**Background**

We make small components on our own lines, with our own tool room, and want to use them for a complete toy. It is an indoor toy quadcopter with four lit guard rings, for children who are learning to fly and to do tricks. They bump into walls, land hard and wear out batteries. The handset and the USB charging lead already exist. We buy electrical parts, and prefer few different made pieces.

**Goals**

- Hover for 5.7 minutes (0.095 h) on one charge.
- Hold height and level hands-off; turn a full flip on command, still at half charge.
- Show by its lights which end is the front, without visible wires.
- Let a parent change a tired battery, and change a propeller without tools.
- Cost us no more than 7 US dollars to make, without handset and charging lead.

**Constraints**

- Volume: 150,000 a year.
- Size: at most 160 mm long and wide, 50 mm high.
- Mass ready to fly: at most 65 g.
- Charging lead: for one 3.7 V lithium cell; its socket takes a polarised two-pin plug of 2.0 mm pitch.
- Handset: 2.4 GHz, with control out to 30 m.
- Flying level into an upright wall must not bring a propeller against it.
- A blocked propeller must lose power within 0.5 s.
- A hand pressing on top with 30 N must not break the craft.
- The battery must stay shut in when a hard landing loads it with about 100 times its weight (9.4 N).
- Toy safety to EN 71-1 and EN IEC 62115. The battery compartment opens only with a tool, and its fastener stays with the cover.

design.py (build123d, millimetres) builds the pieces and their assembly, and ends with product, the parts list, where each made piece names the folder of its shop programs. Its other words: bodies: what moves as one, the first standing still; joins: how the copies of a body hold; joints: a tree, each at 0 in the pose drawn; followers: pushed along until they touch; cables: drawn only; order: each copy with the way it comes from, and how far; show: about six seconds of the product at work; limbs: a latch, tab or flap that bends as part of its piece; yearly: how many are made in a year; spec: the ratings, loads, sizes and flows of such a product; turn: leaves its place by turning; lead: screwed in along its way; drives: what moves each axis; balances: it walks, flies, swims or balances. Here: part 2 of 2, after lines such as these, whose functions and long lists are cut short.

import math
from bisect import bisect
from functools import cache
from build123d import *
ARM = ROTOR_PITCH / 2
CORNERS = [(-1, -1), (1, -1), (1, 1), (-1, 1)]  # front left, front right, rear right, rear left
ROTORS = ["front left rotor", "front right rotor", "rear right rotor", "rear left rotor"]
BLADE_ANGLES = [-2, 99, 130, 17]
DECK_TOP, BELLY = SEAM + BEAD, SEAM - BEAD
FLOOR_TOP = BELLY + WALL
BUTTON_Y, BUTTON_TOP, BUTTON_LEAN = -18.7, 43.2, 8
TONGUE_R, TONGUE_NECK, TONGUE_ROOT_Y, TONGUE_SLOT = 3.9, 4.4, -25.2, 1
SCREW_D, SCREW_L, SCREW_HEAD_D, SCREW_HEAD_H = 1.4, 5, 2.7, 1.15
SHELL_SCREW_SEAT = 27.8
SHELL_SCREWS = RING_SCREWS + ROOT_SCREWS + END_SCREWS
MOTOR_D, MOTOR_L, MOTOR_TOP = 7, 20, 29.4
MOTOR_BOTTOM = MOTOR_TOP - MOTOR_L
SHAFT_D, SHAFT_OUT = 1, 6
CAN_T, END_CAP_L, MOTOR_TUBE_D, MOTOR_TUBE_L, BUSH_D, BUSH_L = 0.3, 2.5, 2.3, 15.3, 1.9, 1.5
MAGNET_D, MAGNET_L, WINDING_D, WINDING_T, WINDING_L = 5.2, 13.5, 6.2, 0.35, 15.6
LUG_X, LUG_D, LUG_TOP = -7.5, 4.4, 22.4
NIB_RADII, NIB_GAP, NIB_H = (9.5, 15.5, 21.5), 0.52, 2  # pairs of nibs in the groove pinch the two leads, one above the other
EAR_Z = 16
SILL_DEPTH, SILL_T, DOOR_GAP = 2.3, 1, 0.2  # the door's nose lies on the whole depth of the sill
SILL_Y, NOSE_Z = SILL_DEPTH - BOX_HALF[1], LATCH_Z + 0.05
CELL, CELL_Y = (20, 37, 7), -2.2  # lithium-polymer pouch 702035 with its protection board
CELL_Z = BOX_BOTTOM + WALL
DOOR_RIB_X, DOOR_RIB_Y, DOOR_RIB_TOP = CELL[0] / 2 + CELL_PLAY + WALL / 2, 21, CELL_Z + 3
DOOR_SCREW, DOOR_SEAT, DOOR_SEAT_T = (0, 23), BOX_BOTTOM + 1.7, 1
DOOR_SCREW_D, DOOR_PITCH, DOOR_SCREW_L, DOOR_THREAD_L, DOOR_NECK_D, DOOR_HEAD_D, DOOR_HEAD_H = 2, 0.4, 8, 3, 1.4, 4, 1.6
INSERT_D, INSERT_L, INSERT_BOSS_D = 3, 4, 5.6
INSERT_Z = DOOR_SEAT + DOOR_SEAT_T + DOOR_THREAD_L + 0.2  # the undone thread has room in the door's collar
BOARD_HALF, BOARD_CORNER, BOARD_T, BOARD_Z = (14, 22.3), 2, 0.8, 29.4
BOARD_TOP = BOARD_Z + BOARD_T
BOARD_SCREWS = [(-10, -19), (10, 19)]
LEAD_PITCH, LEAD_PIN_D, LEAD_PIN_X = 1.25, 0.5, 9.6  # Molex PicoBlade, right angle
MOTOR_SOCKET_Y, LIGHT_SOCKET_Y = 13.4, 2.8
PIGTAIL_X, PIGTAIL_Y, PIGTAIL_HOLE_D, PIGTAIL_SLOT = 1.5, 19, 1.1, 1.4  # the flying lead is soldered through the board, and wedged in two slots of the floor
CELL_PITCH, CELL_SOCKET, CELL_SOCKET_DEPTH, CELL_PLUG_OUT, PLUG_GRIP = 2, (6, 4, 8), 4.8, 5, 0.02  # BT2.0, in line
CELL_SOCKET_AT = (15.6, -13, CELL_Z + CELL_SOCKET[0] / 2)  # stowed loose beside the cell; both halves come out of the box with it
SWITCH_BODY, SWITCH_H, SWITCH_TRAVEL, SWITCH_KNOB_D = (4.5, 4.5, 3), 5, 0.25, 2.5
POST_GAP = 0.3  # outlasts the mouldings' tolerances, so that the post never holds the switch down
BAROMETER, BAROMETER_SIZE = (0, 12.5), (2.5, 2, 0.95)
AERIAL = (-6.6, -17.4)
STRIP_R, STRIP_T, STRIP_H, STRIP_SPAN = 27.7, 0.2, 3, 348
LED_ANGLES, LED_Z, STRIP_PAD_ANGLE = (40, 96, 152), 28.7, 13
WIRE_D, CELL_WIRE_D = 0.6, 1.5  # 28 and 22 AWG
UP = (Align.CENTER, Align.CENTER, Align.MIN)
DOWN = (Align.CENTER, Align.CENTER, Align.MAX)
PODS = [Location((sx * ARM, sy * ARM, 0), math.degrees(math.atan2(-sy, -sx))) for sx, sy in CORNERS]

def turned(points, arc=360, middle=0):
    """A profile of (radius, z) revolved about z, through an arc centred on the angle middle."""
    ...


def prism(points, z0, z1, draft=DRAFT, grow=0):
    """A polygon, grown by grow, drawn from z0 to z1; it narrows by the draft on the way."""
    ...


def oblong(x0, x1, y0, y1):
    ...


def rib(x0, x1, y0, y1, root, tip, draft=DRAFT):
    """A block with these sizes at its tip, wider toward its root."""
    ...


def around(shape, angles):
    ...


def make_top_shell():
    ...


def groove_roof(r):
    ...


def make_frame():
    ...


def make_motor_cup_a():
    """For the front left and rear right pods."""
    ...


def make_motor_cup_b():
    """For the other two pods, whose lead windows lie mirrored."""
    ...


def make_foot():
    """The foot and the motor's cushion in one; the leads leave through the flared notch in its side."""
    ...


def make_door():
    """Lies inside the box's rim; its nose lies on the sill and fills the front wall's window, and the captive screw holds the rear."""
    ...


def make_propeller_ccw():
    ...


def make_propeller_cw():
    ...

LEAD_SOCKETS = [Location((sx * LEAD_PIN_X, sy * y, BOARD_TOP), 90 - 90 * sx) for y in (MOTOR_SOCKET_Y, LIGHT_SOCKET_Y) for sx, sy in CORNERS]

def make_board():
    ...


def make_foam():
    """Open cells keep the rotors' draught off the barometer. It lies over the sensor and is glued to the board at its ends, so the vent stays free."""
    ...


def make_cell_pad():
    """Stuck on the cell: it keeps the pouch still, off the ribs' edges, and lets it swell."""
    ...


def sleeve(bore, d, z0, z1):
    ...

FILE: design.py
def make_motor_can():
    """The drawn steel can with the tube that carries magnet and bushes; its front face is z = 0."""
    r, end = MOTOR_D / 2, 0.5 - MOTOR_L
    with BuildPart() as can:
        add(turned([(BUSH_D / 2, 0), (r - 0.25, 0), (r, -0.25), (r, end), (r - CAN_T, end), (r - CAN_T, -0.5), (MOTOR_TUBE_D / 2, -0.5),
                    (MOTOR_TUBE_D / 2, -MOTOR_TUBE_L), (BUSH_D / 2, -MOTOR_TUBE_L)]))
    return can.part


def make_motor_magnet():
    with BuildPart() as magnet:
        add(sleeve(MOTOR_TUBE_D, MAGNET_D, -1.2 - MAGNET_L, -1.2))
    return magnet.part


def make_motor_bush():
    with BuildPart() as bush:
        add(sleeve(SHAFT_D + 0.04, BUSH_D, -BUSH_L, 0))
    return bush.part


def make_motor_end_cap():
    """Holds the two brushes; the shaft's end bears on its floor."""
    r, z = MOTOR_D / 2, -MOTOR_L
    with BuildPart() as cap:
        add(turned([(0, z), (r, z), (r, z + 0.5), (r - CAN_T, z + 0.5), (r - CAN_T, z + END_CAP_L), (2, z + END_CAP_L), (2, z + 1), (0, z + 1)]))
    return cap.part


def make_motor_shaft():
    """Shaft, commutator and the disc that carries the winding."""
    r, end, disc = SHAFT_D / 2, 1.05 - MOTOR_L, -MOTOR_TUBE_L - 0.05
    hub = WINDING_D / 2 - WINDING_T
    with BuildPart() as shaft:
        add(turned([(0, end), (r, end), (r, end + 0.4), (0.8, end + 0.4), (0.8, disc - 1.1), (hub, disc - 1.1), (hub, disc), (r, disc),
                    (r, SHAFT_OUT - 0.15), (r - 0.15, SHAFT_OUT), (0, SHAFT_OUT)]))
    return shaft.part


def make_motor_winding():
    with BuildPart() as winding:
        add(sleeve(WINDING_D - 2 * WINDING_T, WINDING_D, -0.85 - WINDING_L, -0.85))
    return winding.part


def make_screw():
    """Pan head tapping screw with a cross recess."""
    r, head = SCREW_D / 2, SCREW_HEAD_D / 2
    with BuildPart() as screw:
        add(turned([(0, -SCREW_L), (0.15, -SCREW_L), (r, 0.8 * SCREW_D - SCREW_L), (r, 0), (head, 0), (head, 0.65), (0.7 * head, SCREW_HEAD_H), (0, SCREW_HEAD_H)]))
        with Locations((0, 0, SCREW_HEAD_H)):
            Box(1.4, 0.35, 1.4, mode=Mode.SUBTRACT)
            Box(0.35, 1.4, 1.4, mode=Mode.SUBTRACT)
    return screw.part


def make_door_screw():
    """Captive pan head screw with a cross recess: thread at its end only, on a neck under the core diameter."""
    r, neck, head, start = DOOR_SCREW_D / 2, DOOR_NECK_D / 2, DOOR_HEAD_D / 2, DOOR_THREAD_L - DOOR_SCREW_L
    with BuildPart() as screw:
        add(turned([(0, -DOOR_SCREW_L), (r - 0.25, -DOOR_SCREW_L), (r, 0.25 - DOOR_SCREW_L), (r, start), (neck, start), (neck, 0),
                    (head, 0), (head, 0.7), (0.6 * head, DOOR_HEAD_H), (0, DOOR_HEAD_H)]))
        with Locations((0, 0, DOOR_HEAD_H)):
            Box(2, 0.5, 2, mode=Mode.SUBTRACT)
            Box(0.5, 2, 2, mode=Mode.SUBTRACT)
    return screw.part


def make_insert():
    with BuildPart() as insert:
        add(sleeve(DOOR_SCREW_D, INSERT_D, -INSERT_L, 0))
    return insert.part


def make_led_strip():
    """A flexible strip bent round a ring: six LEDs with their resistors, and solder pads at its middle."""
    face = STRIP_R + STRIP_T
    with BuildPart() as strip:
        add(turned(oblong(STRIP_R, face, FLOOR_TOP, FLOOR_TOP + STRIP_H), STRIP_SPAN))
        for s in (-1, 1):
            add(around(rib(face - 0.1, face + 0.7, -1, 1, LED_Z - 0.6, LED_Z + 0.6, 0), [s * a for a in LED_ANGLES]))
            add(around(rib(face - 0.1, face + 0.4, -0.5, 0.5, LED_Z - 0.25, LED_Z + 0.25, 0), [s * (a + 6) for a in LED_ANGLES]))
            for z in (LED_Z - 1.4, LED_Z):
                add(around(rib(face - 0.1, face + 0.2, -0.9, 0.9, z - 0.45, z + 0.45, 0), [s * STRIP_PAD_ANGLE]))
    return strip.part


def lead_plug_nose(grip=0):
    """The keyed nose of a PicoBlade 51021 plug, and so the mouth of its socket."""
    with BuildPart() as nose:
        with Locations((2.85, 0, 1.6)):
            Box(3.2, 3.2 + grip, 2.2 + grip)
        with Locations((2.85, 0, 2.85)):
            Box(3.2, 1.2, 0.3)
    return nose.part


def make_lead_socket():
    with BuildPart() as socket:
        with Locations((1.7, 0, 0)):
            Box(5.5, 4.25, 3.4, align=UP)
        add(lead_plug_nose(), mode=Mode.SUBTRACT)
        with GridLocations(0, LEAD_PITCH, 1, 2):
            Cylinder(LEAD_PIN_D / 2 - 0.06, 2.2, align=DOWN)
    return socket.part


def make_lead_plug():
    with BuildPart() as plug:
        add(lead_plug_nose(PLUG_GRIP))
        with Locations((4.95, 0, 1.75)):
            Box(1, 4.25, 2.9)
    return plug.part


def cell_plug_nose(grip=0):
    """The nose of a BT2.0 plug, keyed by two cut corners, and so the mouth of its socket."""
    return prism([(-2.4, -1.4), (2.4, -1.4), (2.4, 0.6), (1.6, 1.4), (-1.6, 1.4), (-2.4, 0.6)], -CELL_SOCKET[2], CELL_SOCKET_DEPTH - CELL_SOCKET[2], 0, grip / 2)


def make_cell_socket():
    with BuildPart() as socket:
        Box(*CELL_SOCKET, align=DOWN)
        add(cell_plug_nose(), mode=Mode.SUBTRACT)
    return socket.part


def make_cell_plug():
    with BuildPart() as plug:
        add(cell_plug_nose(PLUG_GRIP))
        with Locations((0, 0, -CELL_SOCKET[2])):
            Box(*CELL_SOCKET[:2], CELL_PLUG_OUT, align=DOWN)
    return plug.part


def make_cell():
    with BuildPart() as cell:
        Box(*CELL, align=UP)
        fillet(cell.edges().filter_by(Axis.Y), 1.5)
    return cell.part


def make_barometer():
    with BuildPart() as barometer:
        Box(*BAROMETER_SIZE, align=UP)
    return barometer.part


def make_switch_body():
    with BuildPart() as body:
        Box(*SWITCH_BODY, align=UP)
        with GridLocations(6, 3, 2, 2):
            Box(1.6, 0.7, 0.25, align=UP)
        with Locations((0, 0, SWITCH_BODY[2])):
            Cylinder(SWITCH_KNOB_D / 2 + 0.05, 0.4, align=DOWN, mode=Mode.SUBTRACT)
        with Locations((0, 0, SWITCH_BODY[2] - 0.4)):
            Cylinder(SWITCH_KNOB_D / 2 + 0.55, 0.6 + SWITCH_TRAVEL, align=DOWN, mode=Mode.SUBTRACT)
    return body.part


def make_switch_plunger():
    under = SWITCH_BODY[2] - 0.4
    with BuildPart() as plunger:
        add(turned([(0, under - 0.6), (SWITCH_KNOB_D / 2 + 0.5, under - 0.6), (SWITCH_KNOB_D / 2 + 0.5, under), (SWITCH_KNOB_D / 2, under), (SWITCH_KNOB_D / 2, SWITCH_H), (0, SWITCH_H)]))
    return plunger.part


# ---------------------------------------------------------------- wiring
def wire(finish, d, *stations):
    """A wire through (point, direction) stations, all on the airframe."""
    return {"d": d, "finish": finish, "through": [["airframe", [round(v, 2) for v in at], [round(v, 3) for v in Vector(way).normalized()]] for at, way in stations]}


def mirrored(corner, stations):
    """Stations given for the rear right corner, taken to another."""
    flip = lambda p: (corner[0] * p[0], corner[1] * p[1], p[2])
    return [(flip(at), flip(way)) for at, way in stations]


def on_pod(r, side, z, way):
    """A station given in the rear right pod's own coordinates."""
    return tuple((PODS[2] * Location((r, side, z))).position), tuple(Vector(way).rotate(Axis.Z, 225))


PLUG_END, PLUG_Z = LEAD_PIN_X + 5.45, BOARD_TOP + 1.6


def motor_lead(corner, side, finish):
    """From the end cap through the cushion, up the cup's duct, through the spoke's nibs, under the LED strip and up to its plug; the slack lies inside the hull."""
    y, in_floor = side * WIRE_D * 0.53, (BELLY + FLOOR_TOP) / 2
    rise = groove_roof(1) - groove_roof(0)
    nibs = [on_pod(r, 0, groove_roof(r) - 1.1 + y, (1, 0, rise)) for r in NIB_RADII]
    return wire(finish, WIRE_D, *mirrored(corner, [
        on_pod(1, y, MOTOR_BOTTOM, (0, 0, -1)), on_pod(3.1, y, 7.2, (1, 0, 0)), on_pod(5.2, y, 9.4, (0, 0, 1)), on_pod(5.2, y, 18.5, (0, 0, 1)),
        *nibs, on_pod(26, y, in_floor + 0.1, (1, 0, -0.1)), ((20.4 + y, 18.6, in_floor), (0, -1, 0)),
        ((20.6 + y, 15.2 - y, 29), (0, -0.6, 1)), ((PLUG_END, MOTOR_SOCKET_Y - side * LEAD_PITCH / 2, PLUG_Z), (-1, 0, 0))]))


def light_lead(corner, pole, finish):
    """From its plug along the waist to the strip's pads. Plus is the lower rail of every strip."""
    side, z = -pole * corner[0] * corner[1], LED_Z - 0.7 - 0.7 * pole
    pad = Vector(STRIP_R + STRIP_T + 0.2, 0, z).rotate(Axis.Z, STRIP_PAD_ANGLE)
    return wire(finish, WIRE_D, *mirrored(corner, [
        ((PLUG_END, LIGHT_SOCKET_Y + side * LEAD_PITCH / 2, PLUG_Z), (1, 0, 0)), ((19.4 - 0.4 * side, 7.5, z + 2), (0.5, 1, -0.3)),
        ((22.6, 12.2, z + 0.4), (0.7, 1, -0.2)), on_pod(pad.X, pad.Y, z, (-1, -0.3, 0))]))


def pigtail(side, finish):
    """The flying lead, 75 long: from the board through the floor's slot, along the top of the box and back into the socket, which it lets out well past the rim."""
    x, y, z = CELL_SOCKET_AT
    low, high, pin = 20.1 + 0.8 * side, 24.2 + 0.77 * side, z - side * CELL_PITCH / 2
    bend = BELLY - 0.3 - low
    return wire(finish, CELL_WIRE_D, ((side * PIGTAIL_X, PIGTAIL_Y, BOARD_Z), (0, 0, -1)), ((side * PIGTAIL_X, PIGTAIL_Y, low + bend), (0, 0, -1)),
                ((side * PIGTAIL_X + bend, PIGTAIL_Y, low), (1, 0, 0)), ((x - 5, PIGTAIL_Y, low), (1, 0, 0)), ((x, PIGTAIL_Y - 5, low), (0, -1, 0)),
                ((x, y, high), (0, -1, 0)), ((x, y - (high - pin) / 2, (high + pin) / 2), (0, 0, -1)), ((x, y, pin), (0, 1, 0)))


def cell_lead(side, finish):
    """From the plug over the door's rib to the protection board at the cell's rear end."""
    x, y, z = CELL_SOCKET_AT
    over, end = DOOR_RIB_TOP + 1.7 - 0.8 * side, CELL_Y + CELL[1] / 2 - 2
    return wire(finish, CELL_WIRE_D, ((x, y + CELL_SOCKET[2] + CELL_PLUG_OUT, z - side * CELL_PITCH / 2), (0, 1, 0)),
                ((x, end - x + CELL[0] / 2, over), (0, 1, 0)), ((CELL[0] / 2, end, over), (-1, 0, 0)))


def copies(piece, numbers):
    return [f"{piece}-{n}" for n in numbers]


if __name__ == "__main__":
    cup_a, cup_b, foot, ccw, cw, screw, strip = make_motor_cup_a(), make_motor_cup_b(), make_foot(), make_propeller_ccw(), make_propeller_cw(), make_screw(), make_led_strip()
    can, magnet, bush, end_cap, shaft, winding = make_motor_can(), make_motor_magnet(), make_motor_bush(), make_motor_end_cap(), make_motor_shaft(), make_motor_winding()
    socket, plug = make_lead_socket(), make_lead_plug()
    hubs = [Location((sx * ARM, sy * ARM, 0), angle) for (sx, sy), angle in zip(CORNERS, BLADE_ANGLES)]
    motors = [place * Pos(0, 0, MOTOR_TOP) for place in PODS]
    upward, stowed = Rot(180, 0, 0), Location(Plane(CELL_SOCKET_AT, x_dir=(0, 0, 1), z_dir=(0, -1, 0)))
    assembly = Compound(children=[
        Location() * make_frame(),  # Frame-1
        Location() * make_top_shell(),  # Top shell-1
        Location() * make_door(),  # Battery door-1
        *[place * cup_a for place in PODS[0::2]],  # Motor cup A
        *[place * cup_b for place in PODS[1::2]],  # Motor cup B
        *[place * foot for place in PODS],  # Foot
        *[place * ccw for place in hubs[0::2]],  # Propeller CCW
        *[place * cw for place in hubs[1::2]],  # Propeller CW
        *[place * can for place in motors],  # Motor can
        *[place * magnet for place in motors],  # Motor magnet
        *[place * Pos(0, 0, z) * bush for place in motors for z in (0, BUSH_L - MOTOR_TUBE_L)],  # Motor bush
        *[place * end_cap for place in motors],  # Motor end cap
        *[place * shaft for place in motors],  # Motor shaft
        *[place * winding for place in motors],  # Motor winding
        *[place * strip for place in PODS[:2]],  # Blue LED strip
        *[place * strip for place in PODS[2:]],  # Green LED strip
        Location((0, 0, BOARD_Z)) * make_board(),  # Control board-1
        Location((*BAROMETER, BOARD_TOP)) * make_barometer(),  # Barometer-1
        Location((*BAROMETER, BOARD_TOP)) * make_foam(),  # Barometer foam-1
        Location((0, BUTTON_Y, BOARD_TOP)) * make_switch_body(),  # Switch body-1
        Location((0, BUTTON_Y, BOARD_TOP)) * make_switch_plunger(),  # Switch plunger-1
        *[place * socket for place in LEAD_SOCKETS],  # Lead socket
        *[place * plug for place in LEAD_SOCKETS],  # Lead plug
        stowed * make_cell_socket(),  # Cell socket-1
        stowed * make_cell_plug(),  # Cell plug-1
        Location((0, CELL_Y, CELL_Z)) * make_cell(),  # Cell-1
        Location((0, CELL_Y, CELL_Z + CELL[2])) * make_cell_pad(),  # Cell pad-1
        *[place * Pos(LUG_X, 0, EAR_Z) * upward * screw for place in PODS],  # Screw
        *[Pos(*at, BOARD_TOP) * screw for at in BOARD_SCREWS],  # Screw
        *[Pos(*at, SHELL_SCREW_SEAT) * upward * screw for at in SHELL_SCREWS],  # Screw
        Pos(*DOOR_SCREW, INSERT_Z) * upward * make_insert(),  # Door insert-1
        Pos(*DOOR_SCREW, DOOR_SEAT) * upward * make_door_screw(),  # Door screw-1
    ])

FOUR, EIGHT = range(1, 5), range(1, 9)
PROPELLERS = ["Propeller CCW-1", "Propeller CW-1", "Propeller CCW-2", "Propeller CW-2"]
CUPS = ["Motor cup A-1", "Motor cup B-1", "Motor cup A-2", "Motor cup B-2"]
STRIPS = copies("Blue LED strip", (1, 2)) + copies("Green LED strip", (1, 2))
LEAD_COLOURS = [("white plastic", "black plastic"), ("red plastic", "blue plastic")] * 2  # plus and minus
MOTOR = "coreless DC motor 7 x 20 mm, 3.7 V 1.65 A, winding 0.7 ohm, 50000 rpm unloaded, shaft 1 mm, with leads, two of each hand"
SWITCH = "tact switch TL3305B 4.5 x 4.5 x 5 mm, 12 V 50 mA, 2.5 N"
WHITE, BLUE = "#f4f3f8 plastic", "#10b4ec plastic"
ABOVE, BELOW = [0, 0, 1], [0, 0, -1]
FULL_SPEED = 30000 * 6  # degrees a second, with the propeller on
BUTTON_ANGLE = math.degrees((POST_GAP + SWITCH_TRAVEL) / (BUTTON_Y - TONGUE_ROOT_Y))


def spin(*turns):
    """Each rotor's angle after so many turns in its own direction."""
    return {name: 360 * n * hand for name, n, hand in zip(ROTORS, turns, (1, -1, 1, -1))}


product = {
    "name": "LED stunt toy quadcopter",
    "yearly": 150000,
    "pieces": {
        "Frame": {"folder": "frame", "material": "PP", "finish": WHITE},
        "Top shell": {"folder": "top_shell", "material": "PP", "finish": WHITE},
        "Battery door": {"folder": "battery_door", "material": "PP", "finish": WHITE},
        "Motor cup A": {"folder": "motor_cup_a", "material": "PP", "finish": WHITE},
        "Motor cup B": {"folder": "motor_cup_b", "material": "PP", "finish": WHITE},
        "Foot": {"folder": "foot", "material": "TPE", "finish": "black rubber"},
        "Propeller CCW": {"folder": "propeller_ccw", "material": "PP", "finish": BLUE},
        "Propeller CW": {"folder": "propeller_cw", "material": "PP", "finish": BLUE},
        "Control board": {"folder": "control_board", "material": "FR4", "finish": "green plastic"},
        "Barometer foam": {"folder": "barometer_foam", "material": "foam", "finish": "black foam"},
        "Cell pad": {"folder": "cell_pad", "material": "foam", "finish": "black foam"},
        "Motor can": {"bought": MOTOR, "material": "steel", "finish": "nickel", "grams": 0.95},
        "Motor magnet": {"bought": MOTOR, "material": "NdFeB", "finish": "nickel", "grams": 1.45},
        "Motor bush": {"bought": MOTOR, "material": "sintered bronze", "finish": "bronze", "grams": 0.02},
        "Motor end cap": {"bought": MOTOR, "material": "PA6", "finish": "black plastic", "grams": 0.1},
        "Motor shaft": {"bought": MOTOR, "material": "steel", "finish": "steel", "grams": 0.2},
        "Motor winding": {"bought": MOTOR, "material": "copper", "finish": "copper", "grams": 0.45},
        "Blue LED strip": {"bought": "flexible LED strip 3 mm, 6 blue LEDs, 3.7 V 0.2 W", "material": "polyimide", "finish": "#2a4bff plastic", "grams": 0.25},
        "Green LED strip": {"bought": "flexible LED strip 3 mm, 6 green LEDs, 3.7 V 0.2 W", "material": "polyimide", "finish": "#2bdc3c plastic", "grams": 0.25},
        "Barometer": {"bought": "barometric pressure sensor BMP280, LGA-8, 3 V", "material": "steel", "finish": "steel", "grams": 0.01},
        "Switch body": {"bought": SWITCH, "material": "PA6", "finish": "steel", "grams": 0.1},
        "Switch plunger": {"bought": SWITCH, "material": "PA6", "finish": "black plastic", "grams": 0.02},
        "Lead socket": {"bought": "Molex PicoBlade header 53048-0210, 2 pins, 2 A", "material": "PA6", "finish": "#efe8d4 plastic", "grams": 0.07},
        "Lead plug": {"bought": "Molex PicoBlade plug 51021-0200, 2 pins, 2 A on 28 AWG", "material": "PA6", "finish": "white plastic", "grams": 0.04},
        "Cell socket": {"bought": "BT2.0 in-line socket on a 22 AWG pigtail, two 1 mm pins at 2.0 mm pitch, 9 A", "material": "PA6", "finish": "#efe8d4 plastic", "grams": 0.2},
        "Cell plug": {"bought": "BT2.0 battery plug, two pins at 2.0 mm pitch, 9 A", "material": "PA6", "finish": "white plastic", "grams": 0.2},
        "Cell": {"bought": "lithium-polymer pouch cell 702035, 3.7 V 350 mAh 25C, with protection board and thermistor", "finish": "aluminium", "grams": 9.4},
        "Screw": {"bought": f"TAPPING {SCREW_D}x{SCREW_L}"},
        "Door insert": {"bought": f"INSERT M{DOOR_SCREW_D}x{INSERT_L}"},
        "Door screw": {"bought": f"captive pan head screw M{DOOR_SCREW_D} x {DOOR_SCREW_L}, cross recess PH0, necked shank", "material": "steel", "finish": "zinc steel", "grams": 0.24,
                       "threads": [{"male": True, "d": DOOR_SCREW_D, "pitch": DOOR_PITCH, "from": [0, 0, DOOR_THREAD_L - DOOR_SCREW_L], "to": [0, 0, -DOOR_SCREW_L]}]},
    },
    "bodies": {
        "airframe": ["Frame-1"],
        **{name: [f"Motor shaft-{k}", f"Motor winding-{k}", prop] for k, name, prop in zip(FOUR, ROTORS, PROPELLERS)},
        "plunger": ["Switch plunger-1"],
    },
    "joins": [
        *[[f"Motor can-{k}", "Frame-1", "press"] for k in FOUR],
        *[[cup, "Frame-1", "snap"] for cup in CUPS],
        ["Top shell-1", "Frame-1", "press"],  # the eight ring pins
        ["Door insert-1", "Frame-1", "press"],
        *[[prop, f"Motor shaft-{k}", "press"] for k, prop in zip(FOUR, PROPELLERS)],
        *[[f"Lead socket-{k}", "Control board-1", "solder"] for k in EIGHT],
        # The plugs are held by their sprung contacts, and pull out by hand
        *[[f"Lead plug-{k}", f"Lead socket-{k}", "press"] for k in EIGHT],
        ["Cell plug-1", "Cell socket-1", "press"],
        ["Switch body-1", "Control board-1", "solder"],
        ["Barometer-1", "Control board-1", "solder"],
        ["Barometer foam-1", "Control board-1", "glue"],
        ["Cell pad-1", "Cell-1", "glue"],
    ],
    "joints": [
        *[{"name": name, "type": "hinge", "on": "airframe", "moves": name, "at": [sx * ARM, sy * ARM, MOTOR_TOP], "axis": ABOVE} for name, (sx, sy) in zip(ROTORS, CORNERS)],
        {"name": "switch", "type": "slide", "on": "airframe", "moves": "plunger", "at": [0, BUTTON_Y, BOARD_TOP + SWITCH_H], "axis": BELOW, "range": [0, SWITCH_TRAVEL]},
    ],
    "limbs": [{"name": "power button", "of": "Top shell-1", "at": [0, TONGUE_ROOT_Y, BUTTON_TOP - 1.7], "axis": [-1, 0, 0], "range": [0, BUTTON_ANGLE],
               "box": [[-TONGUE_R - 0.05, TONGUE_ROOT_Y, BOARD_TOP + SWITCH_H - 0.5], [TONGUE_R + 0.05, BUTTON_Y + TONGUE_R + 0.05, BUTTON_TOP + 1]]}],
    "followers": [{"joint": "switch", "between": ["Switch plunger-1", "power button"], "toward": -1}],
    # Direct drive, 0.69 mN m an ampere. Hover: 0.141 N a rotor at 23400 rpm, 0.65 mN m, 1.05 A. Full: 0.23 N at 30000 rpm, 1.06 mN m, 1.65 A, which takes 3.32 V at the motor.
    # With 0.08 ohm in cell, protection, plug and shunt, and 0.1 ohm in each switch and pair of leads, the four lift 1.6 times the weight on a full cell and 1.5 times at half charge (3.8 V).
    "drives": [{"joint": name, "by": [f"Motor can-{k}", f"Motor shaft-{k}"], "rated": 0.0007, "peak": 0.00106, "speed": FULL_SPEED, "brake": False} for k, name in zip(FOUR, ROTORS)],
    "balances": True,
    # Rails: VBAT, 3.7 V from the cell through the flying lead at J1 and the 2 milliohm shunt R16, 3.3 A in hover and 8.2 A at most (cell 8.75 A, plug 9 A); VSW, VBAT behind the power latch Q5, feeds U5;
    # +2V8 from U5, 40 mA, which holds while full throttle pulls a nearly empty cell (3.55 V) down to 3.1 V.
    # Motors 1 to 4: VBAT and low-side switches Q1 to Q4 (5 A) with flyback diodes, sockets J2 to J5, a pair of 28 AWG leads each.
    # A blocked motor would draw 4.6 A. Amplifier U6 gives U1 the shunt's current at 0.2 V an ampere. The four motors' pulses end in turn, so each one's current is the step as it switches off;
    # U1 holds it to the 2 A of plug and leads, and after 0.1 s at that limit switches the motors off.
    # LED strips 1 to 4: VBAT and low-side switch Q7, sockets J6 to J9, a pair of leads each, 50 mA.
    # Inertial sensor U3 and barometer U4 are on the board's I2C bus; radio U2 has a 30 mm wire aerial. The button SW1 sets the latch, and is read by U1.
    # There are no brakes or encoders; without +2V8 the gates' pull-downs hold all four motors off.
    "cables": [
        *[motor_lead((sx, sy), pole * sx * sy, finish) for (sx, sy), pair in zip(CORNERS, LEAD_COLOURS) for pole, finish in zip((1, -1), pair)],
        *[light_lead(corner, pole, finish) for corner in CORNERS for pole, finish in ((1, "red plastic"), (-1, "black plastic"))],
        *[lead(pole, finish) for lead in (pigtail, cell_lead) for pole, finish in ((1, "red silicone"), (-1, "black silicone"))],
        wire("grey plastic", WIRE_D, ((*AERIAL, BOARD_TOP), (0, 0, 1)), ((-6.4, AERIAL[1] - 4, BOARD_TOP + 4), (0.1, -1, 0)), ((-5, -34, 33.6), (0.15, -1, -0.1)), ((-2.8, -45, 31.5), (0.25, -1, -0.2))),
    ],

    # Motors, strips and cell come with their plugs on their leads, and the board with the cell's socket on its flying lead; here each is put at the step where it is plugged
    "order": [
        {"put": ["Frame-1"]},
        {"put": ["Door insert-1"], "from": BELOW, "travel": 15},
        *[{"put": [f"Motor {part}-{k}" for part in ("can", "magnet", "end cap", "shaft", "winding")] + copies("Motor bush", (2 * k - 1, 2 * k)), "from": BELOW, "travel": 25} for k in FOUR],
        *[step for k, cup in zip(FOUR, CUPS) for step in (
            {"group": f"leg {k}", "steps": [{"put": [cup]}, {"put": [f"Foot-{k}"], "from": ABOVE, "travel": 25}]},
            {"put": [f"@leg {k}"], "from": BELOW, "travel": 15})],
        {"put": copies("Screw", FOUR), "from": BELOW, "travel": 20},
        {"put": STRIPS, "from": ABOVE, "travel": 10},
        {"group": "flight controller", "steps": [
            {"put": ["Control board-1"]},
            {"put": ["Barometer-1"], "from": ABOVE, "travel": 10},
            {"put": ["Switch body-1", "Switch plunger-1"], "from": ABOVE, "travel": 10},
            {"put": copies("Lead socket", EIGHT), "from": ABOVE, "travel": 10},
            {"put": ["Barometer foam-1"], "from": ABOVE, "travel": 10}]},
        {"put": ["@flight controller"], "from": ABOVE, "travel": 15},
        {"put": copies("Screw", (5, 6)), "from": ABOVE, "travel": 12},
        *[{"put": [f"Lead plug-{k}"], "path": [[3.5 * sx, 0, 0], [0, 0, 10]]} for k, (sx, _) in zip(EIGHT, CORNERS * 2)],
        {"put": ["Top shell-1"], "from": ABOVE, "travel": 20},
        {"put": copies("Screw", range(7, 17)), "from": BELOW, "travel": 30},
        {"group": "connector", "steps": [{"put": ["Cell socket-1"]}, {"put": ["Cell plug-1"], "from": [0, 1, 0], "travel": 10}]},
        {"put": ["@connector"], "from": BELOW, "travel": 20},
        {"group": "battery", "steps": [{"put": ["Cell-1"]}, {"put": ["Cell pad-1"], "from": ABOVE, "travel": 10}]},
        {"put": ["@battery"], "from": BELOW, "travel": 20},
        {"put": ["Battery door-1"], "turn": {"at": [0, SILL_Y, CELL_Z], "axis": [-1, 0, 0], "angle": 10}, "path": [[0, SILL_DEPTH - 0.2, -0.05], [0, 0, -15]]},
        {"put": ["Door screw-1"], "from": BELOW, "travel": 15, "lead": DOOR_PITCH, "at": [*DOOR_SCREW, DOOR_SEAT]},  # turned through the door's hole, once, and into the insert
        {"put": PROPELLERS, "from": ABOVE, "travel": 15},
    ],
    "show": [
        {"move": {"power button": BUTTON_ANGLE}, "seconds": 0.4},
        {"move": {"power button": 0}, "light": True, "seconds": 0.4},
        {"move": spin(3, 3, 3, 3), "seconds": 1.6},
        {"move": spin(8, 8, 10, 10), "seconds": 1.8, "steady": True},
        {"move": spin(16, 13, 18, 15), "seconds": 1.8, "steady": True},
    ],
    "spec": {"size": [144, 144, 44.5], "grams": 57, "volts": 3.7, "watts": 11, "run_hours": 0.095,
             "loads": [{"on": "Top shell-1", "newtons": 30, "way": BELOW, "at": [0, 0, 44.3]},
                       {"on": "Battery door-1", "newtons": 9.4, "way": BELOW, "at": [0, CELL_Y, CELL_Z]}]},
}
